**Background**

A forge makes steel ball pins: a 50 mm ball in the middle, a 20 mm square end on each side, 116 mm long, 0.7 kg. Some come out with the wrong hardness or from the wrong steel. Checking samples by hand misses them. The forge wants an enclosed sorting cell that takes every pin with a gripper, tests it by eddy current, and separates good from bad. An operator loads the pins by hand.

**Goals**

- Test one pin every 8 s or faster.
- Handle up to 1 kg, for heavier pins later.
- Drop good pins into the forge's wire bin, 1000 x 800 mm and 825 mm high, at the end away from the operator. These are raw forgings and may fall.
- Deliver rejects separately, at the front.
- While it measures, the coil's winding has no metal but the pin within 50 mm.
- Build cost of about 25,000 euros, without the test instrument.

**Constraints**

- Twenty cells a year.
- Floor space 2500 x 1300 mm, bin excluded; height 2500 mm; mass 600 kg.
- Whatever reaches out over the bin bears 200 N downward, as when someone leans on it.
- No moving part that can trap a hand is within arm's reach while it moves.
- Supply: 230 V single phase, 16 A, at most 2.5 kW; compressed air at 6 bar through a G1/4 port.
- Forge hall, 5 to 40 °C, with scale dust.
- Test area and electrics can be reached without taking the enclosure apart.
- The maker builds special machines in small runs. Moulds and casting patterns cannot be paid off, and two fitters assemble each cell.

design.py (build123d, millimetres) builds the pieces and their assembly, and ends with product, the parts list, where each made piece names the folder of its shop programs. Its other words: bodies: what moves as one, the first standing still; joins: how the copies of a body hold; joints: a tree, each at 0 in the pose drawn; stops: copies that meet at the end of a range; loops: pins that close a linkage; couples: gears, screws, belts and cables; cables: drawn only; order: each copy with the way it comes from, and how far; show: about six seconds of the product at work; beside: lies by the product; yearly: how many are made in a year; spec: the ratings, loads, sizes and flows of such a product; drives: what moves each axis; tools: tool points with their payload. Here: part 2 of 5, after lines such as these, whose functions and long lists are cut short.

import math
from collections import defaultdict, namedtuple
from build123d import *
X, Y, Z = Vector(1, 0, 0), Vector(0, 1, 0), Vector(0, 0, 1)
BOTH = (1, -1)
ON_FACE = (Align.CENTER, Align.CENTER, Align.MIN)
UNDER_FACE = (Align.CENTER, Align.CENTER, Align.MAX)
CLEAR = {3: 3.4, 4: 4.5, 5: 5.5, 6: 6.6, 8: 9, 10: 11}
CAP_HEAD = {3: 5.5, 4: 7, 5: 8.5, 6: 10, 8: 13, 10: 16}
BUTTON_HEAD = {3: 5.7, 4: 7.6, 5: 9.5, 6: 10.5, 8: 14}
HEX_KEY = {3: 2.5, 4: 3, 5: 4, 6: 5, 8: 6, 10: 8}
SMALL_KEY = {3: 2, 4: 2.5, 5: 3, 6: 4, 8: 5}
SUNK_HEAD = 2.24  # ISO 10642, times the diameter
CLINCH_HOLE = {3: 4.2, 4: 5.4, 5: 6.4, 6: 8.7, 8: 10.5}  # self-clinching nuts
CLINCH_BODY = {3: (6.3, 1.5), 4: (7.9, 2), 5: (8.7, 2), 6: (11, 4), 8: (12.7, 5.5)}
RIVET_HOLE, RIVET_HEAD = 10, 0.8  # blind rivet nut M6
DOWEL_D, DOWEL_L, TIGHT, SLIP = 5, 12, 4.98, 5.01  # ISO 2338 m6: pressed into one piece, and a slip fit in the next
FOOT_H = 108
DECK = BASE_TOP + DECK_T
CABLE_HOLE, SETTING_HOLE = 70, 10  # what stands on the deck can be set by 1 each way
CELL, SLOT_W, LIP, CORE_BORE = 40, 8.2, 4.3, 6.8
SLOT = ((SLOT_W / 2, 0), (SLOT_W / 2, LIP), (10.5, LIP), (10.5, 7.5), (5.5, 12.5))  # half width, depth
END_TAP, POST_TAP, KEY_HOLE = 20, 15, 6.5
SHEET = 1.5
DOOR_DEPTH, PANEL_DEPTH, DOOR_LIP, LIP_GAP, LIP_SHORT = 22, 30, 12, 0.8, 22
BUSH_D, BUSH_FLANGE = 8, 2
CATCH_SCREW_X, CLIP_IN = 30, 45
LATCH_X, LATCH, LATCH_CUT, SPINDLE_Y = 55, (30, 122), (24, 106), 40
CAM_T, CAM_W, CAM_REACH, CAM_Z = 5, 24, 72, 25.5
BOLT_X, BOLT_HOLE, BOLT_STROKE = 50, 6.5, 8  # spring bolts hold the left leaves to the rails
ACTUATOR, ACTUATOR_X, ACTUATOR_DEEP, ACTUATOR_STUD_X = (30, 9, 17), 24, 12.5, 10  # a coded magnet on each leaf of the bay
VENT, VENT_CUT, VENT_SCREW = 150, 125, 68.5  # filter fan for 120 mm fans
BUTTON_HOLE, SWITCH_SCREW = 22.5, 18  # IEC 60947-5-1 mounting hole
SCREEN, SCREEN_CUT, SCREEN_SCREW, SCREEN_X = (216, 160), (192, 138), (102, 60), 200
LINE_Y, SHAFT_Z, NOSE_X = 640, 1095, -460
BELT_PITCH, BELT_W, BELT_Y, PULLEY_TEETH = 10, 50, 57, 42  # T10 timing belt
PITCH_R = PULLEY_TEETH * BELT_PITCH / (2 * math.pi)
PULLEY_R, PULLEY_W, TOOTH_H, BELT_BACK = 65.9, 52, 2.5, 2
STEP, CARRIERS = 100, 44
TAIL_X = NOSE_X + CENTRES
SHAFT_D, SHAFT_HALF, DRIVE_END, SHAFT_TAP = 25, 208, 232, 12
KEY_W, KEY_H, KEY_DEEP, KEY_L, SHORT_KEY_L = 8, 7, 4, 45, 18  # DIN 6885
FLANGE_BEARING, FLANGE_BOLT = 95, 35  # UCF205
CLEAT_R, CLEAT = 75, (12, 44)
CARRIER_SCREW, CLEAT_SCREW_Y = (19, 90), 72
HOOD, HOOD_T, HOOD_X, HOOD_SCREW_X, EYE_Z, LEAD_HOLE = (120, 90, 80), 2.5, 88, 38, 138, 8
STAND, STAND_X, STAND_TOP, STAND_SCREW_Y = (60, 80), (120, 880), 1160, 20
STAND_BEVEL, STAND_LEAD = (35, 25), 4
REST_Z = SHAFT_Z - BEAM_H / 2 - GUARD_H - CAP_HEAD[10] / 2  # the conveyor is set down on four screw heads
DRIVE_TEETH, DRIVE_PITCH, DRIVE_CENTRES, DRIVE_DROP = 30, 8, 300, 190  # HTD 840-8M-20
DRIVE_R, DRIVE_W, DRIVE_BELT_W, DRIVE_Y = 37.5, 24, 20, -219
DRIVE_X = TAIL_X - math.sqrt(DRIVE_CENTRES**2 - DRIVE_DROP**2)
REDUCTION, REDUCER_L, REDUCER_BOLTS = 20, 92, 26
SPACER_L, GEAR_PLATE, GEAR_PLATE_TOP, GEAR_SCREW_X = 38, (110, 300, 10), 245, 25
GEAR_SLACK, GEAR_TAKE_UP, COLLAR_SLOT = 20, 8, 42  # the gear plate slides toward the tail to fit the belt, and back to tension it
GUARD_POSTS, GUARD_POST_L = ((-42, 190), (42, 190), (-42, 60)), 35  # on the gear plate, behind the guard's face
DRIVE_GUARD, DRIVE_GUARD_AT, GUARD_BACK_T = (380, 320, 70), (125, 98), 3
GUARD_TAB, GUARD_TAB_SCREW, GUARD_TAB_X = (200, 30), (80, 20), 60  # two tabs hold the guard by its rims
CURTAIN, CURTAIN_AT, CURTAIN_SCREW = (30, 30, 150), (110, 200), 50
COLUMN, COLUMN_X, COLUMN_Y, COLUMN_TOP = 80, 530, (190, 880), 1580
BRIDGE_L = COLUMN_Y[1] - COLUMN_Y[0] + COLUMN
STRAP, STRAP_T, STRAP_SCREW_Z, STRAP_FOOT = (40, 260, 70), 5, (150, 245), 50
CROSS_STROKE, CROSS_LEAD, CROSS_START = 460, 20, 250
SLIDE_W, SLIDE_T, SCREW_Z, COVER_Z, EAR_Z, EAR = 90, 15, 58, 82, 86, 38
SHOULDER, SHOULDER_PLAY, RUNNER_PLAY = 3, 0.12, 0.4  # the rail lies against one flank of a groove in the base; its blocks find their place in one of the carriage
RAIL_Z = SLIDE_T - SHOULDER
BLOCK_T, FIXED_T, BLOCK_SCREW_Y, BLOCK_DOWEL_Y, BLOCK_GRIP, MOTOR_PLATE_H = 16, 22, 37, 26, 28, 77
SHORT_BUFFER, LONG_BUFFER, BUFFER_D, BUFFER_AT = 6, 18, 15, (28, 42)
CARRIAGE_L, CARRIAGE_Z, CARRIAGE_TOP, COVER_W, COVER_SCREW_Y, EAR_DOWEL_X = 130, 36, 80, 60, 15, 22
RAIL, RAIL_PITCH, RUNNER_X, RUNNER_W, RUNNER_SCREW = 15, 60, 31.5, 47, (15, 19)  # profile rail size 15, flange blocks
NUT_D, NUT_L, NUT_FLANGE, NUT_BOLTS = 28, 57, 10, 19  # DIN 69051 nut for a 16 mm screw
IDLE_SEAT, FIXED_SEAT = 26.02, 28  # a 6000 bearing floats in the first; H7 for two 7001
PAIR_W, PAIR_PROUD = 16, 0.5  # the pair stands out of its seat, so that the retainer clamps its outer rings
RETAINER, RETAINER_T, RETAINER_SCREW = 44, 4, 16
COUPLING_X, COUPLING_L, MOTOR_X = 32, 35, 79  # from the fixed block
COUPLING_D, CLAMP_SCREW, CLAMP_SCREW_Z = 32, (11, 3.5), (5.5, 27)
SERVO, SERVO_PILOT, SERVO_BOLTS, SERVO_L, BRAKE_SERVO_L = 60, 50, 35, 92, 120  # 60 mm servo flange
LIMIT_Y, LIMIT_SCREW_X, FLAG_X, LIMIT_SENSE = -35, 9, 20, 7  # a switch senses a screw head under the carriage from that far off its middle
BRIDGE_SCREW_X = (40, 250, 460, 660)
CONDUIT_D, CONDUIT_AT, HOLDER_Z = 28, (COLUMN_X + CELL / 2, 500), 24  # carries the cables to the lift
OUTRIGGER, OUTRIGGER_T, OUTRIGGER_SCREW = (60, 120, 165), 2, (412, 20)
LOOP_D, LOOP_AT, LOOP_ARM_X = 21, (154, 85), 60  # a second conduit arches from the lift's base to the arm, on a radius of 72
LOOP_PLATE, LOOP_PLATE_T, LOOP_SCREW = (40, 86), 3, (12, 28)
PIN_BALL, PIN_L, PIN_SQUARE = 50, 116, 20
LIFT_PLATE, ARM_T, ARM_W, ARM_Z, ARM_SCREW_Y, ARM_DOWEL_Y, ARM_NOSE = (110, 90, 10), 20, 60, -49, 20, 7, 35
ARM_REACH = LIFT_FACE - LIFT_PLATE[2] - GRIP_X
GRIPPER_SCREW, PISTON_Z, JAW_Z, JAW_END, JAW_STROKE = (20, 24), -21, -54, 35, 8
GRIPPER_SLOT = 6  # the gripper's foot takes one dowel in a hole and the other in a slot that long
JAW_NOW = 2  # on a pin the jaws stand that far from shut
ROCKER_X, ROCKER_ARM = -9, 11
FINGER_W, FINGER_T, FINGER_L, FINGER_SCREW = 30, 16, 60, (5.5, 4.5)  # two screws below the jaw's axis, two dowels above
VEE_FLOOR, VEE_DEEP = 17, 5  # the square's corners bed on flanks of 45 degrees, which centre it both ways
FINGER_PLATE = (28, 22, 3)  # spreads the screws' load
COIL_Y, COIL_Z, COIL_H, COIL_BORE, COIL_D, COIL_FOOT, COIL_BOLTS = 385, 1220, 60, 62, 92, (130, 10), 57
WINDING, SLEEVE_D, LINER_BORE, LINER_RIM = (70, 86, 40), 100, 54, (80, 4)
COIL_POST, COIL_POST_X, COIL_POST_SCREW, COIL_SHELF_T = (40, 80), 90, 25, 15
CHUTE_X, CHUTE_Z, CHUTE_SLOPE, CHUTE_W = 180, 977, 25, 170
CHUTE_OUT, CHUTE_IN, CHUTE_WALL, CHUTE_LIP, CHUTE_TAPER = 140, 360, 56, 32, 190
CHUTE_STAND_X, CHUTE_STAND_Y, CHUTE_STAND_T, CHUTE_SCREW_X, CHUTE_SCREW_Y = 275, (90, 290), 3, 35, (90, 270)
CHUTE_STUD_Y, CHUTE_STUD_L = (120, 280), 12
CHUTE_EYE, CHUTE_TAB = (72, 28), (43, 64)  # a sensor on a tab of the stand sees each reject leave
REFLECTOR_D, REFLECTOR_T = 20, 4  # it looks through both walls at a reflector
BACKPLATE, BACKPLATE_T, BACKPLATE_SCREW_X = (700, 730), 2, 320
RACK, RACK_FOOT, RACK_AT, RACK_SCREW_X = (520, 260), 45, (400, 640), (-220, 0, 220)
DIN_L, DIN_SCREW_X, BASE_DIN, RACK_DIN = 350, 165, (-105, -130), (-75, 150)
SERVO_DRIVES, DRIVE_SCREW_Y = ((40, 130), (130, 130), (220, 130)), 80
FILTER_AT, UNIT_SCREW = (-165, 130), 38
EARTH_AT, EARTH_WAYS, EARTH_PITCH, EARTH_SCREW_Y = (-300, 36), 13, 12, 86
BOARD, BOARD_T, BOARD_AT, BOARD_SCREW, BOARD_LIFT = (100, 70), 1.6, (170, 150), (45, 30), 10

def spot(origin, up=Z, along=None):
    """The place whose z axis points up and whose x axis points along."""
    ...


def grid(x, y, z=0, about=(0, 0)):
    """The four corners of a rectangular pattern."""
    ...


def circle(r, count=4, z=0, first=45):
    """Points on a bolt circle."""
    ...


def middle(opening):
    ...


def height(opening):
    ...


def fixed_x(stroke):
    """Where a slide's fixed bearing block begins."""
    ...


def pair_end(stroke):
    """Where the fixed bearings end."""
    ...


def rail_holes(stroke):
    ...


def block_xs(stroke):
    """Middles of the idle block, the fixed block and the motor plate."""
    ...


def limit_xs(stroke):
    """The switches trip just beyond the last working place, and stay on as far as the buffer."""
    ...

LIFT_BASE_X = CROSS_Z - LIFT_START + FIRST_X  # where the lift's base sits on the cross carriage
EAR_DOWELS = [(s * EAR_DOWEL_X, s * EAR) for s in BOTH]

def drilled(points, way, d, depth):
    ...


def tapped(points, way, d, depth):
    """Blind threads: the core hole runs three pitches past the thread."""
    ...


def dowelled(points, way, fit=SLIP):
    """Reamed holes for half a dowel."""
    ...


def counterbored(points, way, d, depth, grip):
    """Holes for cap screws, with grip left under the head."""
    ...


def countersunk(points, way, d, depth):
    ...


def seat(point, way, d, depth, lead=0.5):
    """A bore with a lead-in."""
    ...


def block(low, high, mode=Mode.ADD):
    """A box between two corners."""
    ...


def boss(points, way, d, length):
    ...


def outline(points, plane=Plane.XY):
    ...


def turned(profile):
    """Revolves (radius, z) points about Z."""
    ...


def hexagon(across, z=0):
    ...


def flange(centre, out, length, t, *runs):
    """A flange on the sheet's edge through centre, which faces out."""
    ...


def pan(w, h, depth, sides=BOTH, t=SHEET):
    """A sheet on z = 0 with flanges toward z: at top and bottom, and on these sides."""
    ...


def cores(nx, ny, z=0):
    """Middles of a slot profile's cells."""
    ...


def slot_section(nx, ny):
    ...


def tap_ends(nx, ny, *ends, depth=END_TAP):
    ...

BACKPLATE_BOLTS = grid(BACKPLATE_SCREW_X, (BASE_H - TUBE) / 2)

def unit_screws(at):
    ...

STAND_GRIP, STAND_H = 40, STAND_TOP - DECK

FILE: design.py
STAND_CORNERS = (((STAND[1] / 2, STAND_H - STAND_LEAD), (STAND[1] / 2 - STAND_LEAD, STAND_H)), ((STAND_BEVEL[0] - STAND[1] / 2, STAND_H), (-STAND[1] / 2, STAND_H - STAND_BEVEL[1])))


def make_conveyor_stand():
    """Its side y lies against the beam, and has a lead-in at the top."""
    with BuildPart() as stand:
        with BuildSketch(Plane.YZ):
            Polygon((-STAND[1] / 2, 0), (STAND[1] / 2, 0), *STAND_CORNERS[0], *STAND_CORNERS[1], align=None)
        extrude(amount=STAND[0] / 2, both=True)
        tapped([(0, STAND[1] / 2, REST_Z - DECK)], -Y, 10, 28)
        counterbored([(0, -STAND[1] / 2, SHAFT_Z - DECK + y) for _, y, _ in cores(1, 3)], Y, 8, STAND[1], STAND_GRIP)
        tapped([(0, s * STAND_SCREW_Y) for s in BOTH], Z, 8, END_TAP)
    return stand.part


GEAR_BOLTS = grid(GEAR_SCREW_X, CELL, about=(0, DRIVE_DROP))


def make_gear_plate():  # the reducer is at the origin, the outer face on top
    w, h, t = GEAR_PLATE
    with BuildPart() as plate:
        with BuildSketch():
            with Locations((0, GEAR_PLATE_TOP - h / 2)):
                RectangleRounded(w, h, 10)
        extrude(amount=t)
        seat((0, 0, 0), Z, 40.02, t)
        countersunk(circle(REDUCER_BOLTS, z=t), -Z, 5, t)
        drilled(GEAR_BOLTS, Z, CLEAR[8], t)
        drilled(GUARD_POSTS, Z, 5, t)
    return plate.part


def make_spacer():
    with BuildPart() as spacer:
        turned([(4.5, 0), (9.5, 0), (10, 0.5), (10, SPACER_L - 0.5), (9.5, SPACER_L), (4.5, SPACER_L)])
    return spacer.part


GUARD_LOW, GUARD_HIGH = (Vector(DRIVE_GUARD_AT) + Vector(DRIVE_GUARD[0] / 2 - SHEET, DRIVE_GUARD[1] / 2 - SHEET) * s for s in (-1, 1))  # inside its rims
GUARD_TABS = ((X, Vector(GUARD_HIGH.X, DRIVE_GUARD_AT[1])), (-Y, Vector(GUARD_TAB_X, GUARD_LOW.Y)))
GUARD_FACE = GUARD_BACK_T + GUARD_POST_L + SHEET


def tab_screws(out, at):
    return [at + out.cross(Z) * s * GUARD_TAB_SCREW[0] + Z * GUARD_TAB_SCREW[1] for s in BOTH]


def make_guard_back():  # lies on the gear plate
    t = GUARD_BACK_T
    low, high = GUARD_LOW + (1, 2 * t), GUARD_HIGH - (2 * t, 1)
    with BuildPart() as back:
        with BuildSketch():
            with Locations((low + high) / 2):
                RectangleRounded(high.X - low.X, high.Y - low.Y, 3)
        extrude(amount=t)
        for out, at in GUARD_TABS:
            flange(at - out * 2 * t, out, GUARD_TAB[0], t, (0, 90), (GUARD_TAB[1] - 2 * t, 0))
            drilled(tab_screws(out, at), -out, CLINCH_HOLE[5], t)
        drilled([(0, 0)], Z, 38, t)
        with BuildSketch() as slot:
            with Locations((TAIL_X - DRIVE_X + (GEAR_TAKE_UP - GEAR_SLACK) / 2, DRIVE_DROP)):
                SlotCenterToCenter(GEAR_SLACK + GEAR_TAKE_UP, COLLAR_SLOT)
        extrude(slot.sketch, t, mode=Mode.SUBTRACT)
        drilled(GEAR_BOLTS, Z, 18, t)
        drilled(GUARD_POSTS, Z, CLEAR[5], t)
    return back.part


def make_drive_guard():
    with BuildPart() as guard:
        pan(*DRIVE_GUARD)
        for out, at in GUARD_TABS:
            drilled([(DRIVE_GUARD_AT[0] - p.X, p.Y - DRIVE_GUARD_AT[1], GUARD_FACE - p.Z) for p in tab_screws(out, at)], Vector(-out.X, out.Y), CLEAR[6], SHEET)
    return guard.part


# Gantry

def make_column():
    with BuildPart() as column:
        extrude(slot_section(2, 2), COLUMN_TOP - DECK)
        tap_ends(2, 2, 0, COLUMN_TOP - DECK, depth=25)
    return column.part


def make_bridge():
    with BuildPart() as bridge:
        extrude(slot_section(2, 2), BRIDGE_L / 2, both=True)
        tap_ends(2, 2, -BRIDGE_L / 2, BRIDGE_L / 2, depth=12)
        drilled([(x, COLUMN / 2, s * (BRIDGE_L - COLUMN) / 2 + z) for x, z, _ in cores(2, 2) for s in BOTH], -Y, CLEAR[8], COLUMN)
    return bridge.part


def make_bridge_cap(t):
    """Closes an end of the bridge, or spreads the load of four screws on its top."""
    with BuildPart() as cap:
        with BuildSketch():
            RectangleRounded(COLUMN, COLUMN, 2)
            with Locations(*cores(2, 2)):
                Circle(CLEAR[8] / 2, mode=Mode.SUBTRACT)
        extrude(amount=t)
    return cap.part


def make_column_strap():
    w, h, foot = STRAP
    with BuildPart() as strap:
        flange((foot, 0), -X, w, STRAP_T, (foot - 2 * STRAP_T, 90), (h - 2 * STRAP_T, 0))
        drilled([(STRAP_FOOT, 0)], Z, CLEAR[8], STRAP_T)
        drilled([(0, 0, z) for z in STRAP_SCREW_Z], X, CLEAR[8], STRAP_T)
    return strap.part


# Slides

BRIDGE_GRIP = 5.5
LIFT_DOWELS = [(LIFT_BASE_X - y, x) for x, y in EAR_DOWELS]
LOOP_BOLTS = [(LOOP_AT[0] + s * LOOP_SCREW[0], LOOP_SCREW[1]) for s in BOTH]


def block_dowels(stroke):
    return [(x, s * BLOCK_DOWEL_Y, SLIDE_T) for x in block_xs(stroke) for s in BOTH]


def make_slide_base(stroke):
    with BuildPart() as base:
        Box(fixed_x(stroke) + MOTOR_X, SLIDE_W, SLIDE_T, align=(Align.MIN, Align.CENTER, Align.MIN))
        block((0, -(RAIL + SHOULDER_PLAY) / 2, RAIL_Z), (fixed_x(stroke) + MOTOR_X, (RAIL + SHOULDER_PLAY) / 2, SLIDE_T), Mode.SUBTRACT)
        drilled([(x, 0) for x in rail_holes(stroke)], Z, 4, SLIDE_T)
        dowelled(block_dowels(stroke), -Z, TIGHT)
        drilled([(x, s * BLOCK_SCREW_Y) for x in block_xs(stroke) for s in BOTH], Z, 6, SLIDE_T)
        drilled([(x + s * LIMIT_SCREW_X, LIMIT_Y) for x in limit_xs(stroke) for s in BOTH], Z, 3, SLIDE_T)
        if stroke == CROSS_STROKE:
            counterbored([(x, s * CELL / 2, SLIDE_T) for x in BRIDGE_SCREW_X for s in BOTH], -Z, 6, SLIDE_T, BRIDGE_GRIP)
        else:
            drilled(grid(EAR, EAR, about=(LIFT_BASE_X, 0)), Z, CLEAR[6], SLIDE_T)
            dowelled(LIFT_DOWELS, Z)
            drilled([(OUTRIGGER_SCREW[0], s * OUTRIGGER_SCREW[1]) for s in BOTH] + LOOP_BOLTS, Z, 5, SLIDE_T)
    return base.part


def end_block(t, top):
    """Stands across a slide's base: the screw's axis is z, and y points away from the base."""
    foot = SLIDE_T - SCREW_Z
    block((-SLIDE_W / 2, foot, 0), (SLIDE_W / 2, top - SCREW_Z, t))
    counterbored([(s * BLOCK_SCREW_Y, top - SCREW_Z, t / 2) for s in BOTH], -Y, 6, top - SLIDE_T, BLOCK_GRIP)
    dowelled([(s * BLOCK_DOWEL_Y, foot, t / 2) for s in BOTH], Y)


BUFFERS = [(s * BUFFER_AT[0], BUFFER_AT[1] - SCREW_Z) for s in BOTH]


def bearing_block(t, d, deep, through):
    end_block(t, COVER_Z)
    seat((0, 0, t), -Z, d, deep)
    drilled([(0, 0)], Z, through, t)
    drilled(BUFFERS, Z, 4, t)
    tapped([(s * COVER_SCREW_Y, COVER_Z - SCREW_Z, t / 2 - 3) for s in BOTH], -Y, 4, 8)


def make_idle_block():
    with BuildPart() as idle:
        bearing_block(BLOCK_T, IDLE_SEAT, 12, 21)
    return idle.part


def make_fixed_block():
    with BuildPart() as fixed:
        bearing_block(FIXED_T, FIXED_SEAT, PAIR_W - PAIR_PROUD, 23)
        tapped(grid(RETAINER_SCREW, RETAINER_SCREW, FIXED_T), -Z, 4, 7)
    return fixed.part


def make_retainer():
    with BuildPart() as retainer:
        with BuildSketch():
            RectangleRounded(RETAINER, RETAINER, 4)
            Circle(23 / 2, mode=Mode.SUBTRACT)
            with Locations(*grid(RETAINER_SCREW, RETAINER_SCREW)):
                Circle(CLEAR[4] / 2, mode=Mode.SUBTRACT)
        extrude(amount=RETAINER_T)
    return retainer.part


def make_motor_plate():
    with BuildPart() as plate:
        end_block(BLOCK_T, SLIDE_T + MOTOR_PLATE_H)
        seat((0, 0, BLOCK_T), -Z, SERVO_PILOT + 0.02, BLOCK_T)
        drilled(circle(SERVO_BOLTS), Z, 5, BLOCK_T)
    return plate.part


RUNNER_GRIP = 34
RUNNER_BOLTS = [p for s in BOTH for p in grid(*RUNNER_SCREW, about=(s * RUNNER_X, 0))]


def make_carriage():
    """Lies on its blocks at z = 0; the cover strip runs between its ears."""
    top, ear, axis = CARRIAGE_TOP - CARRIAGE_Z, EAR_Z - CARRIAGE_Z, SCREW_Z - CARRIAGE_Z
    with BuildPart() as carriage:
        block((-CARRIAGE_L / 2, -SLIDE_W / 2, -SHOULDER), (CARRIAGE_L / 2, SLIDE_W / 2, ear))
        Box(CARRIAGE_L, RUNNER_W + RUNNER_PLAY, SHOULDER, align=UNDER_FACE, mode=Mode.SUBTRACT)
        block((-CARRIAGE_L / 2, -COVER_W / 2 - 2, top), (CARRIAGE_L / 2, COVER_W / 2 + 2, ear), Mode.SUBTRACT)
        seat((CARRIAGE_L / 2, 0, axis), -X, NUT_D + 0.02, NUT_L - NUT_FLANGE + 1)
        drilled([(CARRIAGE_L / 2, 0, axis)], -X, 20, CARRIAGE_L)
        tapped([(CARRIAGE_L / 2, y, axis + z) for y, z, _ in circle(NUT_BOLTS)], -X, 5, 11)
        counterbored([(x, y, top) for x, y, _ in RUNNER_BOLTS], -Z, 5, top, RUNNER_GRIP)
        tapped(grid(EAR, EAR, ear), -Z, 6, 18)
        dowelled([(x, y, ear) for x, y in EAR_DOWELS], -Z, TIGHT)
        tapped([(FLAG_X, LIMIT_Y, -SHOULDER)], Z, 5, 10)
    return carriage.part


def cover_screws(stroke):
    return [(x - 3, s * COVER_SCREW_Y, 0) for x in block_xs(stroke)[:2] for s in BOTH]


def make_slide_cover(stroke):
    """Lies over the screw; two flaps shut the coupling in."""
    bay, room = fixed_x(stroke) + FIXED_T, MOTOR_X - BLOCK_T - FIXED_T - 1
    with BuildPart() as cover:
        with BuildSketch():
            RectangleRounded(bay + room, COVER_W, 2, align=(Align.MIN, Align.CENTER))
            with Locations(*cover_screws(stroke)):
                Circle(CLEAR[4] / 2, mode=Mode.SUBTRACT)
        extrude(amount=SHEET)
        for s in BOTH:
            flange((bay + room / 2 - 1, s * COVER_W / 2), Y * s, room - 4, SHEET, (6, -90), (COVER_Z - SLIDE_T - SHEET - 4, 0))
    return cover.part


HOLDER_REACH = CONDUIT_AT[0] - (COLUMN_X - COLUMN / 2 - EAR_Z)


def make_outrigger():
    """Lies on the back of the lift's base, and holds the conduit's moving end over the bridge."""
    w, h, reach = OUTRIGGER
    with BuildPart() as outrigger:
        flange((-12, 0), X, w, OUTRIGGER_T, (h + 12 - 2 * OUTRIGGER_T, 90), (reach - 2 * OUTRIGGER_T, 0))
        drilled([(0, s * OUTRIGGER_SCREW[1]) for s in BOTH], Z, CLEAR[5], OUTRIGGER_T)
        drilled([(h, 0, HOLDER_REACH)], -X, CLINCH_HOLE[6], OUTRIGGER_T)
    return outrigger.part


def make_loop_plate():
    """Lies on the back of the lift's base, and holds the small conduit's fixed end beside it."""
    with BuildPart() as plate:
        with BuildSketch():
            with Locations((LOOP_AT[0], (LOOP_SCREW[1] + LOOP_AT[1]) / 2)):
                RectangleRounded(*LOOP_PLATE, 4)
        extrude(amount=LOOP_PLATE_T)
        drilled(LOOP_BOLTS, Z, CLEAR[5], LOOP_PLATE_T)
        drilled([LOOP_AT], Z, CLINCH_HOLE[6], LOOP_PLATE_T)
    return plate.part


ARM_DOWELS = [(ARM_Z + ARM_T / 2, s * ARM_DOWEL_Y, LIFT_PLATE[2]) for s in BOTH]
GRIPPER_DOWELS = [(0, s * GRIPPER_SCREW[1]) for s in BOTH]


def make_lift_plate():
    with BuildPart() as plate:
        Box(*LIFT_PLATE, align=ON_FACE)
        drilled(grid(EAR, EAR), Z, CLEAR[6], LIFT_PLATE[2])
        countersunk([(ARM_Z + ARM_T / 2, s * ARM_SCREW_Y) for s in BOTH], Z, 6, LIFT_PLATE[2])
        dowelled(EAR_DOWELS, Z)
        dowelled(ARM_DOWELS, -Z, TIGHT)
    return plate.part


def make_gripper_arm():
    """The gripper hangs under the origin."""
    with BuildPart() as arm:
        with BuildSketch() as plan:
            with Locations(((ARM_REACH - ARM_NOSE) / 2, 0)):
                Rectangle(ARM_REACH + ARM_NOSE, ARM_W)
            fillet(plan.vertices().group_by(Axis.X)[0], 8)
        extrude(amount=ARM_T)
        drilled(grid(*GRIPPER_SCREW), Z, CLEAR[5], ARM_T)
        tapped([(ARM_REACH, s * ARM_SCREW_Y, ARM_T / 2) for s in BOTH], -X, 6, 18)
        tapped([(LOOP_ARM_X, ARM_W / 2, ARM_T / 2)], -Y, 6, 12)
        dowelled([(ARM_REACH, s * ARM_DOWEL_Y, ARM_T / 2) for s in BOTH], -X)
        dowelled(GRIPPER_DOWELS, Z, TIGHT)
    return arm.part


FINGER_HEEL = JAW_END + JAW_NOW
VEE_ROOT = PIN_SQUARE - VEE_FLOOR / 2  # from the middle of the gripper to the groove's floor


def make_finger():
    """Drawn in its own plane: x from the middle of the gripper, y up from the jaw's axis."""
    tip, back, heel, knee, top = VEE_ROOT - VEE_DEEP, VEE_ROOT + 12, FINGER_HEEL, -22, 11
    corners = [(heel, top), (heel, knee), (tip, knee), (tip, -FINGER_L), (back, -FINGER_L), (back, knee - FINGER_T), (heel + FINGER_T, knee - FINGER_T), (heel + FINGER_T, top)]
    vee = [(tip, VEE_FLOOR / 2 + VEE_DEEP), (VEE_ROOT, VEE_FLOOR / 2)]
    with BuildPart() as finger:
        with BuildSketch() as plan:
            Polygon(*corners, align=None)
            fillet([v for v in plan.vertices() if (round(v.X, 1), round(v.Y, 1)) in (corners[1], corners[5])], 5.5)
        extrude(amount=FINGER_W / 2, both=True)
        extrude(outline(vee + [(x, -z) for x, z in reversed(vee)], Plane.XZ), FINGER_L, both=True, mode=Mode.SUBTRACT)
        drilled([(heel, -FINGER_SCREW[1], s * FINGER_SCREW[0]) for s in BOTH], X, CLEAR[5], FINGER_T)
        dowelled([(heel, FINGER_SCREW[1], s * FINGER_SCREW[0]) for s in BOTH], X, TIGHT)
    return finger.part


def make_finger_plate():
    with BuildPart() as plate:
        with BuildSketch():
            RectangleRounded(*FINGER_PLATE[:2], 2)
            with Locations(*[(s * FINGER_SCREW[0], 0) for s in BOTH]):
                Circle(CLEAR[5] / 2, mode=Mode.SUBTRACT)
        extrude(amount=FINGER_PLATE[2])
    return plate.part


# Test coil

COIL_POST_H = COIL_Z - COIL_SHELF_T - DECK


def make_coil_post():
    with BuildPart() as post:
        Box(*COIL_POST, COIL_POST_H, align=ON_FACE)
        tapped([(0, s * COIL_POST_SCREW) for s in BOTH], Z, 8, END_TAP)
        tapped([(0, s * COIL_POST_SCREW, COIL_POST_H) for s in BOTH], -Z, 6, END_TAP)
    return post.part


def make_coil_shelf():
    with BuildPart() as shelf:
        with BuildSketch():
            Circle(COIL_FOOT[0] / 2)
            Rectangle(COIL_POST_X + COIL_POST[0] / 2, COIL_FOOT[0], align=(Align.MIN, Align.CENTER))
        extrude(amount=COIL_SHELF_T)
        drilled([(0, 0)], Z, COIL_BORE, COIL_SHELF_T)
        drilled(circle(COIL_BOLTS), Z, 6, COIL_SHELF_T)
        drilled([(COIL_POST_X, s * COIL_POST_SCREW) for s in BOTH], Z, CLEAR[6], COIL_SHELF_T)
    return shelf.part


WINDING_Z = COIL_FOOT[1] + 4


def make_coil_former():
    bore, foot, rim, core = COIL_BORE / 2, COIL_FOOT[0] / 2, COIL_D / 2, WINDING[0] / 2
    with BuildPart() as former:
        turned([(bore, 0), (foot, 0), (foot, COIL_FOOT[1]), (rim, COIL_FOOT[1]), (rim, WINDING_Z), (core, WINDING_Z), (core, WINDING_Z + WINDING[2]),
                (rim, WINDING_Z + WINDING[2]), (rim, COIL_H - 0.5), (rim - 0.5, COIL_H), (bore + 0.5, COIL_H), (bore, COIL_H - 0.5)])
        drilled(circle(COIL_BOLTS), Z, CLEAR[6], COIL_FOOT[1])
    return former.part


SLEEVE_BEAD = 0.4


def make_coil_sleeve():
    """Its bead snaps in under the former's upper cheek."""
    h, bore, bead = COIL_H - COIL_FOOT[1], COIL_D / 2 + 0.1, COIL_D / 2 - SLEEVE_BEAD
    cheek = WINDING_Z + WINDING[2] - COIL_FOOT[1] - 0.1
    with BuildPart() as sleeve:
        turned([(bore, 0), (SLEEVE_D / 2, 0), (SLEEVE_D / 2, h - 1), (SLEEVE_D / 2 - 1, h), (bore, h), (bore, cheek), (bead, cheek), (bead, cheek - 1), (bore, cheek - 3)])
        drilled([(SLEEVE_D / 2, 0, h / 2)], -X, 6, 8)  # for the lead
    return sleeve.part


def make_coil_liner():
    bore, body, rim, top = LINER_BORE / 2, COIL_BORE / 2 - 0.1, LINER_RIM[0] / 2, COIL_H + LINER_RIM[1]
    with BuildPart() as liner:
        turned([(bore, 0), (body - 1, 0), (body, 1), (body, COIL_H), (rim, COIL_H), (rim, top), (bore + 3, top), (bore, top - 3)])
    return liner.part


# Chute

def make_chute():
    """Its floor lies on z = 0 and rises toward y; the origin is in the plane of the door."""
    flat = CHUTE_W - 4 * SHEET
    with BuildPart() as chute:
        block((-flat / 2, -CHUTE_OUT, 0), (flat / 2, CHUTE_IN, SHEET))
        for s in BOTH:
            flange((s * flat / 2, (CHUTE_IN - CHUTE_OUT) / 2), X * s, CHUTE_IN + CHUTE_OUT, SHEET, (0, 90), (CHUTE_WALL - 2 * SHEET, 0))
        flange((0, CHUTE_IN), Y, flat, SHEET, (0, 90), (CHUTE_WALL - 2 * SHEET, 0))
        drilled([(CHUTE_W / 2, *CHUTE_EYE)], -X, 12, CHUTE_W)  # for the sensor's beam
        with BuildSketch(Plane.YZ):
            Polygon((-CHUTE_OUT, CHUTE_LIP), (CHUTE_TAPER - CHUTE_OUT, CHUTE_WALL), (-CHUTE_OUT, CHUTE_WALL), align=None)
        extrude(amount=CHUTE_W, both=True, mode=Mode.SUBTRACT)
        drilled([(0, y) for y in CHUTE_STUD_Y], Z, 6, SHEET)  # for flush studs
    return chute.part


STAND_EYE = Vector(CHUTE_EYE).rotate(Axis.Z, CHUTE_SLOPE) + (0, CHUTE_Z - DECK)


def make_chute_stand():
    """An upright web on z = 0: x runs into the cell, y up from the deck."""
    t, slope, foot = CHUTE_STAND_T, math.radians(CHUTE_SLOPE), (CHUTE_TAB[0], CHUTE_STAND_Y[1])
    corners = [Vector(y, CHUTE_Z - DECK + y * math.tan(slope) - 2 * t / math.cos(slope)) for y in CHUTE_STAND_Y]
    relief, tab = corners[0].Y - 2 * t, STAND_EYE.Y + 12
    with BuildPart() as stand:
        with BuildSketch():
            Polygon((foot[0], 2 * t), (foot[1], 2 * t), *reversed(corners), (corners[0].X, relief), (CHUTE_TAB[1], relief), (CHUTE_TAB[1], tab), (CHUTE_TAB[0], tab), align=None)
        extrude(amount=t)
        flange((middle(foot), 2 * t), -Y, height(foot), t, (0, 90), (CHUTE_SCREW_X + 10, 0))
        flange((corners[0] + corners[1]) / 2, Y.rotate(Axis.Z, CHUTE_SLOPE), (corners[1] - corners[0]).length, t, (0, -90), (CHUTE_STAND_X - CHUTE_X + 20, 0))
        drilled([STAND_EYE], Z, 8.5, t)
        drilled([(y, 0, CHUTE_SCREW_X) for y in CHUTE_SCREW_Y], Y, CLEAR[6], t)
        studs = [(y * math.cos(slope), CHUTE_Z - DECK + y * math.sin(slope), CHUTE_X - CHUTE_STAND_X) for y in CHUTE_STUD_Y]
        drilled(studs, -Y.rotate(Axis.Z, CHUTE_SLOPE), 7, t)
    return stand.part


# Controls

def din_screws(at):
    return [(at[0] + s * DIN_SCREW_X, at[1], 0) for s in BOTH]


DRIVE_BOLTS = [(x, y + s * DRIVE_SCREW_Y, 0) for x, y in SERVO_DRIVES for s in BOTH]
UNIT_BOLTS = unit_screws(FILTER_AT)

EARTH_BOLTS = [(EARTH_AT[0], EARTH_AT[1] + s * EARTH_SCREW_Y, 0) for s in BOTH]


def make_backplate():
    with BuildPart() as plate:
        with BuildSketch():
            RectangleRounded(*BACKPLATE, 5)
            with Locations(*BACKPLATE_BOLTS):
                Circle(CLEAR[8] / 2, mode=Mode.SUBTRACT)
        extrude(amount=BACKPLATE_T)
        drilled(DRIVE_BOLTS + UNIT_BOLTS + EARTH_BOLTS + din_screws(BASE_DIN), Z, CLINCH_HOLE[4], BACKPLATE_T)
    return plate.part


def make_control_rack():
    w, h = RACK
    with BuildPart() as rack:
        block((-w / 2, 2 * BACKPLATE_T, 0), (w / 2, h, BACKPLATE_T))
        flange((0, 2 * BACKPLATE_T), -Y, w, BACKPLATE_T, (0, -90), (RACK_FOOT - BACKPLATE_T, 0))
        drilled([(x, 0, 15 - RACK_FOOT) for x in RACK_SCREW_X], Y, CLEAR[6], BACKPLATE_T)
        drilled(din_screws(RACK_DIN), Z, CLINCH_HOLE[4], BACKPLATE_T)
        drilled(grid(*BOARD_SCREW, about=BOARD_AT), Z, CLINCH_HOLE[3], BACKPLATE_T)
    return rack.part


def make_interface_board():
    with BuildPart() as board:
        with BuildSketch():
            Rectangle(*BOARD)
            with Locations(*grid(*BOARD_SCREW)):
                Circle(3.2 / 2, mode=Mode.SUBTRACT)
        extrude(amount=BOARD_T)
    return board.part


# Standard parts

def shank(d, length, top=0):
    lead = min(0.12 * d, 0.6)
    return [(0, -length), (d / 2 - lead, -length), (d / 2, lead - length), (d / 2, top)]


def socket(across, top, depth):
    extrude(hexagon(across, top), -depth, mode=Mode.SUBTRACT)


def make_cap_screw(d, length):
    r = CAP_HEAD[d] / 2
    with BuildPart() as screw:
        turned(shank(d, length) + [(r, 0), (r, 0.9 * d), (r - 0.1 * d, d), (0, d)])
        socket(HEX_KEY[d], d, 0.55 * d)
    return screw.part


def make_button_screw(d, length):
    r, k = BUTTON_HEAD[d] / 2, 0.55 * d
    with BuildPart() as screw:
        turned(shank(d, length) + [(r, 0), (r, 0.15 * k), (0.8 * r, 0.6 * k), (0.45 * r, k), (0, k)])
        socket(SMALL_KEY[d], k, 0.6 * k)
    return screw.part


def make_hex_screw(d, length):
    with BuildPart() as screw:
        turned(shank(d, length) + [(0, 0)])
        extrude(hexagon(CAP_HEAD[d]), 2 * d / 3)
    return screw.part


def make_sunk_screw(d, length):
    with BuildPart() as screw:
        turned(shank(d, length, (1 - SUNK_HEAD) * d / 2) + [(SUNK_HEAD * d / 2, 0), (0, 0)])
        socket(SMALL_KEY[d], 0, 0.44 * d)
    return screw.part


def make_set_screw(d, length):
    with BuildPart() as screw:
        turned(shank(d, length) + [(0, 0)])
        socket(d / 2, 0, 0.39 * length)
    return screw.part


def make_nut(d, across, thick):
    with BuildPart() as nut:
        extrude(hexagon(across), thick)
        drilled([(0, 0)], Z, d, thick)
    return nut.part


def make_ring(bore, outside, thick):
    with BuildPart() as ring:
        turned([(bore / 2, 0), (outside / 2, 0), (outside / 2, thick), (bore / 2, thick)])
    return ring.part


def make_clinch_nut(d):
    neck, (body, h) = CLINCH_HOLE[d] / 2 + 0.025, CLINCH_BODY[d]
    with BuildPart() as nut:
        turned([(d / 2, -0.9), (neck, -0.9), (neck, 0), (body / 2, 0), (body / 2, h), (d / 2, h)])
    return nut.part


def make_rivet_nut():  # the bulge that it forms behind the wall is left off
    r = RIVET_HOLE / 2 + 0.025
    with BuildPart() as nut:
        turned([(3, -12), (r - 0.5, -12), (r, -11.5), (r, 0), (6.35, 0), (6.35, RIVET_HEAD), (3.3, RIVET_HEAD), (3.3, -4.5), (3, -4.5)])
    return nut.part


def make_stud(d, length):
    with BuildPart() as stud:
        turned([(0, 0), (d / 2, 0), (d / 2, length - 0.6), (d / 2 - 0.6, length), (0, length)])
    return stud.part


def make_dowel():
    r = DOWEL_D / 2
    with BuildPart() as dowel:
        turned([(0, 0), (r - 0.5, 0), (r, 0.5), (r, DOWEL_L - 0.5), (r - 0.5, DOWEL_L), (0, DOWEL_L)])
    return dowel.part


def make_wing_nut():
    wing = [(4, 2), (15, 10), (15, 13.8), (10, 15.6), (4, 7.8)]
    with BuildPart() as nut:
        turned([(3, 0), (6, 0), (4.8, 7.8), (3, 7.8)])
        for s in BOTH:
            extrude(outline([(s * x, z) for x, z in wing], Plane.XZ), 1.2, both=True)
    return nut.part


def make_slot_nut(d):
    """The origin is on the profile's face, x along the slot. Its spring ball bears on the slot's floor, so that it stays where it is put."""
    half = [(3.9, -0.8), (3.9, -LIP), (8, -LIP), (8, -8.5), (6.5, -10)]
    with BuildPart() as nut:
        extrude(outline(half + [(-a, b) for a, b in reversed(half)], Plane.YZ), 9, both=True)
        drilled([(0, 0)], -Z, d, 10)
        with Locations(spot((6.5, 0, -10), -Z)):
            Cone(2, 0.8, SLOT[-1][1] - 10, align=ON_FACE)
    return nut.part


def make_key(length):
    with BuildPart() as key:
        with BuildSketch():
            SlotOverall(length, KEY_W)
        extrude(amount=KEY_H)
    return key.part


def make_pillar(d, across, length, stud):
    """A hexagon spacer with a stud below and a thread above."""
    with BuildPart() as pillar:
        extrude(hexagon(across), length)
        boss([(0, 0)], -Z, d, stud)
        drilled([(0, 0, length)], -Z, d, 2 * d + 1)
    return pillar.part


# Fittings

def make_levelling_foot():
    with BuildPart() as foot:
        turned([(0, 0), (40, 0), (40, 8), (38, 12), (14, 24), (8, 24), (8, FOOT_H + 40), (0, FOOT_H + 40)])
        extrude(hexagon(22, 24), 10)
    return foot.part


def make_grommet(wall):
    r = CABLE_HOLE / 2
    with BuildPart() as grommet:
        turned([(r - 2, -wall - 2), (r + 0.6, -wall - 0.6), (r + 0.6, -wall), (r, -wall), (r, 0), (r + 4, 0), (r + 3, 2), (r - 2, 2)])
    return grommet.part


def make_lead_grommet():
    r = LEAD_HOLE / 2
    with BuildPart() as grommet:
        turned([(1.6, -HOOD_T - 1.5), (r + 0.6, -HOOD_T - 0.5), (r + 0.6, -HOOD_T), (r, -HOOD_T), (r, 0), (r + 1.5, 0), (r + 1, 1.2), (1.6, 1.2)])
    return grommet.part


CLIP_PITCH, CLIP_Z = 10, 9


def make_cable_clip():
    """Grips up to three cables that run along y."""
    with BuildPart() as clip:
        Box(3 * CLIP_PITCH + 4, 20, CLIP_Z + 3, align=ON_FACE)
        drilled([(k * CLIP_PITCH, -10, CLIP_Z) for k in (-1, 0, 1)], Y, 7, 20)
    return clip.part


def make_mains_plug():  # IEC 60309
    with BuildPart() as plug:
        turned([(0, 0), (9, 0), (14, 22), (26, 30), (26, 95), (22, 95), (22, 132), (19.5, 132), (19.5, 97), (0, 97)])
        boss(circle(12.5, 3, 97), Z, 5, 32)
    return plug.part


def make_pivot_bush():
    ribs = BUSH_D / 2 + 0.04
    with BuildPart() as bush:
        turned([(2.45, -10), (ribs - 0.4, -10), (ribs, -9.6), (ribs, 0), (7, 0), (7, BUSH_FLANGE), (2.45, BUSH_FLANGE)])
    return bush.part


def make_pivot_screw():
    with BuildPart() as screw:
        turned([(0, -17), (1.9, -17), (2.4, -16.5), (2.4, -5), (3, -5), (3, 0), (5, 0), (5, 6), (0, 6)])
        socket(HEX_KEY[6], 6, 3.3)
    return screw.part


def make_bolt_barrel():
    with BuildPart() as barrel:
        turned(shank(8, 6.4) + [(0, 0)])
        extrude(hexagon(10), BOLT_STROKE + 6)
        drilled([(0, 0, -7)], Z, 5.1, 22)
        drilled([(0, 0, 1)], Z, 7.1, BOLT_STROKE + 3)
    return barrel.part


def make_bolt_pin():
    knob = BOLT_STROKE + 6.1
    with BuildPart() as pin:
        turned(shank(5, 14, 1) + [(3.5, 1), (3.5, 4), (2.5, 4), (2.5, knob), (4, knob), (3, knob + 4), (3, knob + 8), (4.8, knob + 10), (4.8, knob + 13), (0, knob + 14)])  # a socket passes over the knob
    return pin.part


def make_catch(rail, off=0):
    """Lies that far off the inner face of a rail of that size, and reaches over it to the doors."""
    with BuildPart() as catch:
        block((-40, -10, 0), (40, rail / 2 + 20, 8))
        block((-40, rail / 2 + 0.5, DOOR_DEPTH - rail - off), (40, rail / 2 + 20, 0))
        drilled([(s * CATCH_SCREW_X, 0) for s in BOTH], Z, CLEAR[6], 8)
    return catch.part


def make_door_switch():
    """A catch with a sensor behind each half, which reads the actuator on that leaf."""
    with BuildPart() as switch:
        add(make_catch(CELL))
        for s in BOTH:
            block((s * (ACTUATOR_X - ACTUATOR[0] / 2), CELL / 2 - 5, 8), (s * (ACTUATOR_X + ACTUATOR[0] / 2), CELL / 2 + 18, 12))
    return switch.part


def make_door_actuator():
    w, h, d = ACTUATOR
    with BuildPart() as actuator:
        Box(w, d, h, align=ON_FACE)
        drilled([(s * ACTUATOR_STUD_X, 0) for s in BOTH], Z, CLEAR[3], h)
    return actuator.part


def make_light_curtain():
    """One bar of the pair: its back lies on z = 0, and its window runs along y."""
    w, d, h = CURTAIN
    with BuildPart() as bar:
        Box(w, h, d, align=ON_FACE)
        block((-7, 5 - h / 2, d - 1), (7, h / 2 - 5, d), Mode.SUBTRACT)
        drilled([(0, s * CURTAIN_SCREW) for s in BOTH], Z, 5, 10)
    return bar.part


LATCH_DEPTH, HANDLE_PIVOT, LATCH_SCREW_Y = 16, -4, -20


def make_latch_housing():
    with BuildPart() as housing:
        with BuildSketch():
            SlotOverall(LATCH[1], LATCH[0], rotation=90)
        extrude(amount=-3)
        chamfer(housing.edges().group_by(Axis.Z)[0], 1.5)
        with BuildSketch():
            RectangleRounded(LATCH_CUT[0] - 0.4, LATCH_CUT[1] - 0.4, 6)
        extrude(amount=LATCH_DEPTH)
        block((-7.3, -26, -3), (7.3, SPINDLE_Y, -0.9), Mode.SUBTRACT)
        drilled([(0, SPINDLE_Y, -3)], Z, 18, 2.1)
        drilled([(0, SPINDLE_Y, -3)], Z, 10.1, LATCH_DEPTH + 3)
        boss([(0, -35, -3)], -Z, 15, 4)
        drilled([(0, -35, -7)], Z, 11, 3)
        boss([(0, -50, -3)], -Z, 11, 4)
        drilled([(0, LATCH_SCREW_Y, LATCH_DEPTH)], -Z, 4, 10)
    return housing.part


def make_latch_handle():
    with BuildPart() as handle:
        with BuildSketch(Plane.YZ):
            with Locations(((SPINDLE_Y + 3 - 25.5) / 2, HANDLE_PIVOT)):
                SlotOverall(SPINDLE_Y + 3 + 25.5, 6)
        extrude(amount=7, both=True)
        block((-3.1, SPINDLE_Y - 6, -8), (3.1, SPINDLE_Y + 4, 0), Mode.SUBTRACT)
        drilled([(-7, SPINDLE_Y, HANDLE_PIVOT)], X, 3.1, 14)
    return handle.part


def make_latch_spindle():
    with BuildPart() as spindle:
        turned([(0, -0.9), (5, -0.9), (5, LATCH_DEPTH + 0.1), (7, LATCH_DEPTH + 0.1), (7, CAM_Z), (0, CAM_Z)])
        block((-3, -3, -7), (3, 3, 0))
        boss([(-7, 0, HANDLE_PIVOT)], X, 3, 14)
        block((-4, -4, CAM_Z), (4, 4, CAM_Z + CAM_T - 0.1))
        drilled([(0, 0, CAM_Z + CAM_T)], -Z, 5, 11)
    return spindle.part


def make_latch_clamp():
    with BuildPart() as clamp:
        block((-14.5, -15, SHEET), (14.5, 15, LATCH_DEPTH + 2))
        block((-12.5, -15, SHEET), (12.5, 15, LATCH_DEPTH), Mode.SUBTRACT)
        drilled([(0, 0, LATCH_DEPTH)], Z, CLEAR[4], 2)
    return clamp.part


FAN_DEPTH = 48


def make_filter_fan():
    half, proud, slats, pitch = VENT / 2, 12, 11, 12
    with BuildPart() as fan:
        block((-half, -half, -proud), (half, half, 0))
        for k in range(slats):
            y = half - 4 - k * pitch
            extrude(outline([(y, -proud), (y + 2, -5), (y - 3, -5), (y - 7.5, -proud)], Plane.YZ), half - 4, both=True, mode=Mode.SUBTRACT)
        block((-62, -62, 0), (62, 62, 10))
        block((-60, -60, 10), (60, 60, FAN_DEPTH))
        drilled([(0, 0, FAN_DEPTH)], -Z, 114, FAN_DEPTH + 4)
        block((-38, -38, -6), (38, 38, -4), Mode.SUBTRACT)
        boss([(0, 0, 14)], Z, 44, FAN_DEPTH - 14)
        with Locations((0, 0, FAN_DEPTH - 2)):
            Box(116, 5, 4)
            Box(5, 116, 4)
        with Locations(*[Rot(0, 0, k * 72) * Pos(37, 0, 28) * Rot(35, 0, 0) for k in range(5)]):
            Box(34, 28, 1.5)
        boss(grid(VENT_SCREW, VENT_SCREW), -Z, 8, 8.5)
        drilled(grid(VENT_SCREW, VENT_SCREW), -Z, 4, 7.5)
    return fan.part


def make_panel_button(head, proud, mushroom=False):
    """A lamp or button for a 22 mm hole."""
    front = [(0, -proud), (head / 2 - 6, -proud), (head / 2 - 1.5, 2.5 - proud), (head / 2, 7 - proud)]
    neck = [(head / 2, 12 - proud), (11, 14 - proud), (11, -8), (14.5, -8)] if mushroom else []
    with BuildPart() as button:
        turned(front + neck + [(14.5, 0), (11, 0), (11, 14), (10, 14), (10, 45), (0, 45)])
    return button.part


def make_switch_handle():
    with BuildPart() as handle:
        turned([(0, 0), (36, 0), (36, 12), (33, 16), (28, 16), (28, 12), (0, 12)])
        with BuildSketch(Plane.XY.offset(12)):
            SlotOverall(66, 16)
        extrude(amount=26)
        drilled([(-20, -8, 28)], Y, 7, 16)
        drilled(grid(SWITCH_SCREW, SWITCH_SCREW), Z, 4, 10)
        block((-3.1, -3.1, 0), (3.1, 3.1, 10), Mode.SUBTRACT)
    return handle.part


def make_main_switch():
    with BuildPart() as switch:
        block((-24, -24, 0), (24, 24, 4))
        block((-13, -27, 4), (13, 27, 55))
        block((-27, -13, 4), (27, 13, 55))
        block((-3, -3, -10), (3, 3, 0))
        drilled(grid(SWITCH_SCREW, SWITCH_SCREW), Z, CLEAR[4], 4)
    return switch.part


def make_touch_panel():
    with BuildPart() as screen:
        with BuildSketch():
            RectangleRounded(*SCREEN, 6)
        extrude(amount=-7)
        block((-77, -43, -7), (77, 43, -6), Mode.SUBTRACT)
        Box(SCREEN_CUT[0] - 2, SCREEN_CUT[1] - 2, 32, align=ON_FACE)
        drilled(grid(*SCREEN_SCREW), -Z, 4, 5.5)
    return screen.part


def make_gland():
    with BuildPart() as gland:
        turned([(0, -8), (8, -8), (8, 0), (7.6, 0), (7.6, 5.5), (10.6, 5.5), (10.6, 19), (10, 20), (7.6, 25), (0, 25)])
        extrude(hexagon(19), 3.5)
        drilled([(0, 0, -8)], Z, 9, 33)
    return gland.part


# Conveyor parts

def toothed(r, teeth, mouth, root, deep):
    """Outline of a timing pulley."""
    gap = [(r + 1, mouth / 2 + 0.4), (r - deep, root / 2), (r - deep, -root / 2), (r + 1, -mouth / 2 - 0.4)]
    with BuildSketch() as wheel:
        Circle(r)
        with PolarLocations(0, teeth):
            Polygon(*gap, align=None, mode=Mode.SUBTRACT)
    return wheel.sketch


def keyed_bore(d, key, deep, width):
    drilled([(0, 0, -width / 2)], Z, d + 0.02, width)
    block((0, -key / 2 - 0.02, -width / 2), (d / 2 + deep, key / 2 + 0.02, width / 2), Mode.SUBTRACT)


def make_belt_pulley():
    with BuildPart() as pulley:
        extrude(toothed(PULLEY_R, PULLEY_TEETH, 6, 3.6, TOOTH_H + 0.1), PULLEY_W / 2, both=True)
        for s in BOTH:
            drilled([(0, 0, s * PULLEY_W / 2)], -Z * s, 110, 18)
        boss([(0, 0, -PULLEY_W / 2)], Z, 48, PULLEY_W)
        keyed_bore(SHAFT_D, KEY_W, 3.3, PULLEY_W)
    return pulley.part


def make_drive_pulley(bore):
    with BuildPart() as pulley:
        extrude(toothed(DRIVE_R, DRIVE_TEETH, 5.6, 3, 3.5), DRIVE_W / 2, both=True)
        for s in BOTH if bore == SHAFT_D else ():  # the reducer's pulley has no flanges, so that the belt slips on
            boss([(0, 0, s * DRIVE_W / 2)], -Z * s, 2 * DRIVE_R + 8, 1.5)
        keyed_bore(bore, *((KEY_W, 3.3) if bore == SHAFT_D else (5, 2.3)), DRIVE_W)
        drilled([(-DRIVE_R, 0, 0)], X, 6, DRIVE_R)
    return pulley.part


def make_belt(r, centres, back, width, pitch, tooth):
    # Runs round two wheels on the x axis; the teeth that lie in the wheels are left off
    count, half = int(centres / pitch) - 6, centres / 2
    shape = ((-0.26 * pitch, 0), (-0.17 * pitch, tooth), (0.17 * pitch, tooth), (0.26 * pitch, 0))
    teeth = [((k - (count - 1) / 2) * pitch + x, y - r) for k in range(count) for x, y in shape]
    run = [*Wire.make_polygon([(-half, -r), *teeth, (half, -r)], close=False).edges(), Edge.make_three_point_arc((half, -r), (half + r, 0), (half, r))]
    inside = Wire(run + [edge.rotate(Axis.Z, 180) for edge in run])
    with BuildPart() as belt:
        with BuildSketch():
            SlotCenterToCenter(centres, 2 * (r + back))
            add(Face(inside), mode=Mode.SUBTRACT)
        extrude(amount=width)
    return belt.part


BACKING = (PULLEY_R + BELT_BACK + 0.05, PULLEY_R + BELT_BACK + 0.5)
RUN_CARRIERS = CARRIERS // 2 - 2
STEP_ANGLE = math.degrees(STEP / PITCH_R)
RUN_CLEATS = [Pos(k * STEP, 0, 0) for k in range(RUN_CARRIERS)]
BEND_CLEATS = [Rot(0, k * STEP_ANGLE, 0) for k in range(2)]
INSERT_Y = CLEAT_SCREW_Y - BELT_Y


def cleats(where):
    with Locations(*[at * Pos(0, 0, BACKING[1] - 0.2) for at in where]):
        Box(*CLEAT, CLEAT_R - BACKING[1] + 0.2, align=ON_FACE)
    with Locations(*[at * Pos(0, s * INSERT_Y, CLEAT_R) for at in where for s in BOTH]):
        Cylinder(2.5, 6, align=UNDER_FACE, mode=Mode.SUBTRACT)


def make_straight_cleats():
    """The belt's backing with its welded-on cleats, along one straight run."""
    with BuildPart() as run:
        block((0, -BELT_W / 2, BACKING[0]), ((RUN_CARRIERS - 1) * STEP, BELT_W / 2, BACKING[1]))
        cleats(RUN_CLEATS)
    return run.part


def make_bend_cleats():
    """The same, round a drum."""
    with BuildPart() as bend:
        revolve(outline([(-BELT_W / 2, BACKING[0]), (BELT_W / 2, BACKING[0]), (BELT_W / 2, BACKING[1]), (-BELT_W / 2, BACKING[1])], Plane.YZ), Axis.Y, STEP_ANGLE)
        cleats(BEND_CLEATS)
    return bend.part


FLANGE_T, INSERT_SCREW_Z = 14, 31.5


def make_bearing_housing():
    with BuildPart() as housing:
        with BuildSketch():
            RectangleRounded(FLANGE_BEARING, FLANGE_BEARING, 12)
        extrude(amount=FLANGE_T)
        turned([(0, 0), (36, 0), (36, FLANGE_T), (32, 25), (30, 27), (26, 27), (26, 24), (0, 24)])
        drilled([(0, 0)], Z, 34.1, 27)
        drilled([(0, 0)], Z, 52, 8)
        drilled(grid(FLANGE_BOLT, FLANGE_BOLT), Z, 11.5, FLANGE_T)
        boss([(0, -30, 20)], -Y, 6, 14)  # grease nipple
    return housing.part


def make_bearing_insert():
    with BuildPart() as insert:
        turned([(SHAFT_D / 2, 1.7), (17, 1.7), (17, 35.8), (SHAFT_D / 2, 35.8)])
        drilled([(0, 0, INSERT_SCREW_Z)], -X, 6, 17)
    return insert.part


def make_barrel_sensor(length):
    """M8 x 1, its face at the origin."""
    with BuildPart() as sensor:
        turned([(0, 0), (4, 0), (4, length), (3, length), (3, length + 5), (0, length + 5)])
    return sensor.part


def make_reflector():
    with BuildPart() as reflector:
        Cylinder(REFLECTOR_D / 2, REFLECTOR_T, align=ON_FACE)
    return reflector.part


# Drives

SERVO_PLUGS = (30, 80)  # power and encoder, behind the flange


def make_servo(length):
    """The flange is on z = 0, the shaft points to z, the plugs to y."""
    with BuildPart() as servo:
        with BuildSketch():
            RectangleRounded(SERVO, SERVO, 4)
        extrude(amount=-length)
        boss([(0, 0)], Z, SERVO_PILOT, 3)
        with Locations(*grid(SERVO / 2, SERVO / 2, -8)):
            Box(21, 21, length, align=UNDER_FACE, mode=Mode.SUBTRACT)
        drilled(circle(SERVO_BOLTS), -Z, CLEAR[5], 8)
        for z in SERVO_PLUGS:
            block((-9, SERVO / 2, -z - 10), (9, SERVO / 2 + 12, -z + 10))
        drilled([(0, 0, 3)], -Z, 14.1, 75)
        drilled([(0, 0, -16)], -Z, 33, 44)
    return servo.part


def make_servo_rotor():
    with BuildPart() as rotor:
        turned([(0, -71), (7, -71), (7, -59.9), (16, -59.9), (16, -16.1), (7, -16.1), (7, 29.5), (6.5, 30), (0, 30)])
    return rotor.part


def make_reducer_housing():
    """The output face is on z = 0."""
    with BuildPart() as housing:
        boss([(0, 0)], -Z, SERVO, REDUCER_L)
        with BuildSketch(Plane.XY.offset(-REDUCER_L)):
            RectangleRounded(SERVO + 2, SERVO + 2, 4)
        extrude(amount=32)
        boss([(0, 0)], Z, 40, 3)
        drilled([(0, 0, 3)], -Z, 17.1, 30)
        drilled([(0, 0, -27)], -Z, 30.2, REDUCER_L)
        drilled([(0, 0, -REDUCER_L)], Z, SERVO_PILOT + 0.04, 4)
        drilled(circle(REDUCER_BOLTS), -Z, 5, 12)
        drilled(circle(SERVO_BOLTS, z=-REDUCER_L), Z, 5, 12)
        drilled([(0, -SERVO / 2 - 1, 16 - REDUCER_L)], Y, 8, 20)
    return housing.part


def make_reducer_output():
    with BuildPart() as output:
        turned([(0, -50), (15, -50), (15, -27.1), (8.5, -27.1), (8.5, 4), (7, 4), (7, 35), (0, 35)])
        block((4, -2.5, 15), (9, 2.5, 33))  # key 5 x 5
    return output.part


def make_reducer_input():
    with BuildPart() as hub:
        turned([(0, -50.5), (15, -50.5), (15, 6 - REDUCER_L), (7.01, 6 - REDUCER_L), (7.01, 32 - REDUCER_L), (0, 32 - REDUCER_L)])
        drilled([(0, 0, 16 - REDUCER_L)], -Y, 5, 15)
    return hub.part


def rail_section(play=0):
    half = [(RAIL / 2, 0), (RAIL / 2, 7), (RAIL / 2 - 2, 9), (RAIL / 2, 11), (RAIL / 2, RAIL)]
    half = [(y + play, z + play * (z == RAIL)) for y, z in half]
    return outline(half + [(-y, z) for y, z in reversed(half)], Plane.YZ)


RAIL_GRIP = 9.7


def make_profile_rail(stroke):
    with BuildPart() as rail:
        extrude(rail_section().moved(Pos(BLOCK_T + 2, 0, 0)), fixed_x(stroke) - BLOCK_T - 4, dir=X)
        drilled([(x, 0) for x in rail_holes(stroke)], Z, CLEAR[4], RAIL)
        drilled([(x, 0, RAIL_GRIP) for x in rail_holes(stroke)], Z, 7.5, RAIL)
    return rail.part


def make_runner_block():
    top = CARRIAGE_Z - RAIL_Z
    with BuildPart() as runner:
        block((-30.7, -17, 4.3), (30.7, 17, top - 0.5))
        block((-19.7, -RUNNER_W / 2, top - 9), (19.7, RUNNER_W / 2, top))
        extrude(rail_section(0.04), 31, both=True, mode=Mode.SUBTRACT)
        drilled(grid(*RUNNER_SCREW, top), -Z, 5, 9)
    return runner.part


FLOATING_X = 5


def make_ball_screw(stroke):  # its track is left off
    f = pair_end(stroke)
    with BuildPart() as screw:
        turned([(0, FLOATING_X), (4.5, FLOATING_X), (5.005, FLOATING_X + 0.5), (5.005, FLOATING_X + 8), (8, FLOATING_X + 8), (8, f - PAIR_W), (6, f - PAIR_W), (6, f + 9), (5, f + 9), (5, f + 24.5), (4.5, f + 25), (0, f + 25)])
    return screw.part


def make_ball_nut():
    with BuildPart() as nut:
        turned([(8.05, NUT_FLANGE - NUT_L), (NUT_D / 2, NUT_FLANGE - NUT_L), (NUT_D / 2, 0), (24, 0), (24, NUT_FLANGE), (8.05, NUT_FLANGE)])
        Box(48, 40, 2 * NUT_L, mode=Mode.INTERSECT)
        drilled(circle(NUT_BOLTS), Z, CLEAR[5], NUT_FLANGE)
    return nut.part


def make_bearing_ring(bore, outside, width, inner):
    """A ring of a sealed ball bearing; the outer one carries the seals."""
    land = bore + 0.32 * (outside - bore)
    with BuildPart() as ring:
        if inner:
            turned([(bore / 2, 0), (land / 2, 0), (land / 2, width), (bore / 2, width)])
        else:
            r, seal = outside / 2, outside / 2 - 0.16 * (outside - bore)
            turned([(land / 2 + 0.05, 0.3), (seal, 0.3), (seal, 0), (r, 0), (r, width), (seal, width), (seal, width - 0.3), (land / 2 + 0.05, width - 0.3)])
    return ring.part


def make_coupling():
    """Each hub is slit, and a screw across the slit clamps it on its shaft."""
    r, (x, y) = COUPLING_D / 2, CLAMP_SCREW
    with BuildPart() as coupling:
        turned([(5.01, 0), (r, 0), (r, 12), (13, 12), (13, 21), (r, 21), (r, COUPLING_L), (7.01, COUPLING_L), (7.01, 16), (5.01, 16)])
        for face, root in ((0, 12), (COUPLING_L, 21)):
            block((0, -0.5, face), (r, 0.5, root), Mode.SUBTRACT)
            block((0, -r, root), (r, r, root + math.copysign(1, face - root)), Mode.SUBTRACT)
        drilled([(x, 0, z) for z in CLAMP_SCREW_Z], -Y, 4, r)
        counterbored([(x, r, z) for z in CLAMP_SCREW_Z], -Y, 4, r, y)
    return coupling.part


def make_buffer(length):
    r = BUFFER_D / 2
    with BuildPart() as buffer:
        turned([(0, -8), (2, -8), (2, 0), (r, 0), (r, length - 1), (r - 1, length), (0, length)])
    return buffer.part


LIMIT_H = 11.5


def make_limit_switch():
    with BuildPart() as switch:
        Box(28, 12, 6, align=ON_FACE)
        Box(11, 12, LIMIT_H, align=ON_FACE)
        drilled([(s * LIMIT_SCREW_X, 0) for s in BOTH], Z, CLEAR[3], 6)
    return switch.part


def make_conduit_holder(d):
    """The conduit snaps in along y, over the screw's head."""
    r = d / 2
    with BuildPart() as holder:
        block((-r - 3, -10, 0), (r + 3, 10, HOLDER_Z + r / 2))
        drilled([(0, -10, HOLDER_Z)], Y, d, 20)
        drilled([(0, 0, 4)], Z, 12, HOLDER_Z)
        drilled([(0, 0)], Z, CLEAR[6], 4)
    return holder.part


GUSSET_T = 6


def make_gusset(size, screws):
    with BuildPart() as gusset:
        extrude(outline([(0, 0), (size, 0), (size, GUSSET_T), (GUSSET_T, size), (0, size)], Plane.XZ), CELL / 2, both=True)
        block((GUSSET_T, 4 - CELL / 2, GUSSET_T), (size, CELL / 2 - 4, size), Mode.SUBTRACT)
        drilled([(x, 0, 0) for x in screws], Z, CLEAR[8], GUSSET_T)
        drilled([(0, 0, z) for z in screws], X, CLEAR[8], GUSSET_T)
    return gusset.part


# The gripper hangs under z = 0; its piston is pinned to one jaw and works the other through a rocker

ROCKER_Z = (PISTON_Z + JAW_Z) / 2
ROCKER_LEAN = math.degrees(math.atan2(JAW_STROKE / 2 - JAW_NOW, ROCKER_ARM))
AIR_PORTS = [(s * 18, 18, PISTON_Z) for s in BOTH]


def jaw_section(x, play=0):
    with BuildSketch(Plane.YZ.offset(x)) as section:
        with Locations((0, JAW_Z)):
            RectangleRounded(24 + play, 22 + play, 6)
    return section.sketch


def make_gripper_body():
    with BuildPart() as body:
        with BuildSketch(Plane.YZ) as side:
            Rectangle(36, 72, align=(Align.CENTER, Align.MAX))
            fillet(side.vertices().group_by(Axis.Y)[0], 12)
        extrude(amount=31, both=True)
        Box(50, 60, 8, align=UNDER_FACE)
        boss(AIR_PORTS, Y, 10, 14)
        drilled([(-25, 0, PISTON_Z)], X, 25, 50)
        extrude(jaw_section(0, 0.1), 31, both=True, mode=Mode.SUBTRACT)
        block((-20, -4, PISTON_Z), (18, 4, JAW_Z), Mode.SUBTRACT)
        boss([(ROCKER_X, -5, ROCKER_Z)], Y, 4, 10)
        drilled(grid(*GRIPPER_SCREW), -Z, 5, 8)
        dowelled(GRIPPER_DOWELS[:1], -Z)
        with BuildSketch() as slot:
            with Locations(GRIPPER_DOWELS[1]):
                SlotOverall(GRIPPER_SLOT, SLIP, rotation=90)
        extrude(slot.sketch, -DOWEL_L / 2 - 0.5, mode=Mode.SUBTRACT)
        for s in BOTH:
            block((-25, s * 18, -38), (25, s * 15, -34), Mode.SUBTRACT)  # for reed switches
    return body.part


def on_jaw(x, row):
    """The places of a finger's screws, row -1, or of its dowels."""
    return [(x, s * FINGER_SCREW[0], JAW_Z + row * FINGER_SCREW[1]) for s in BOTH]
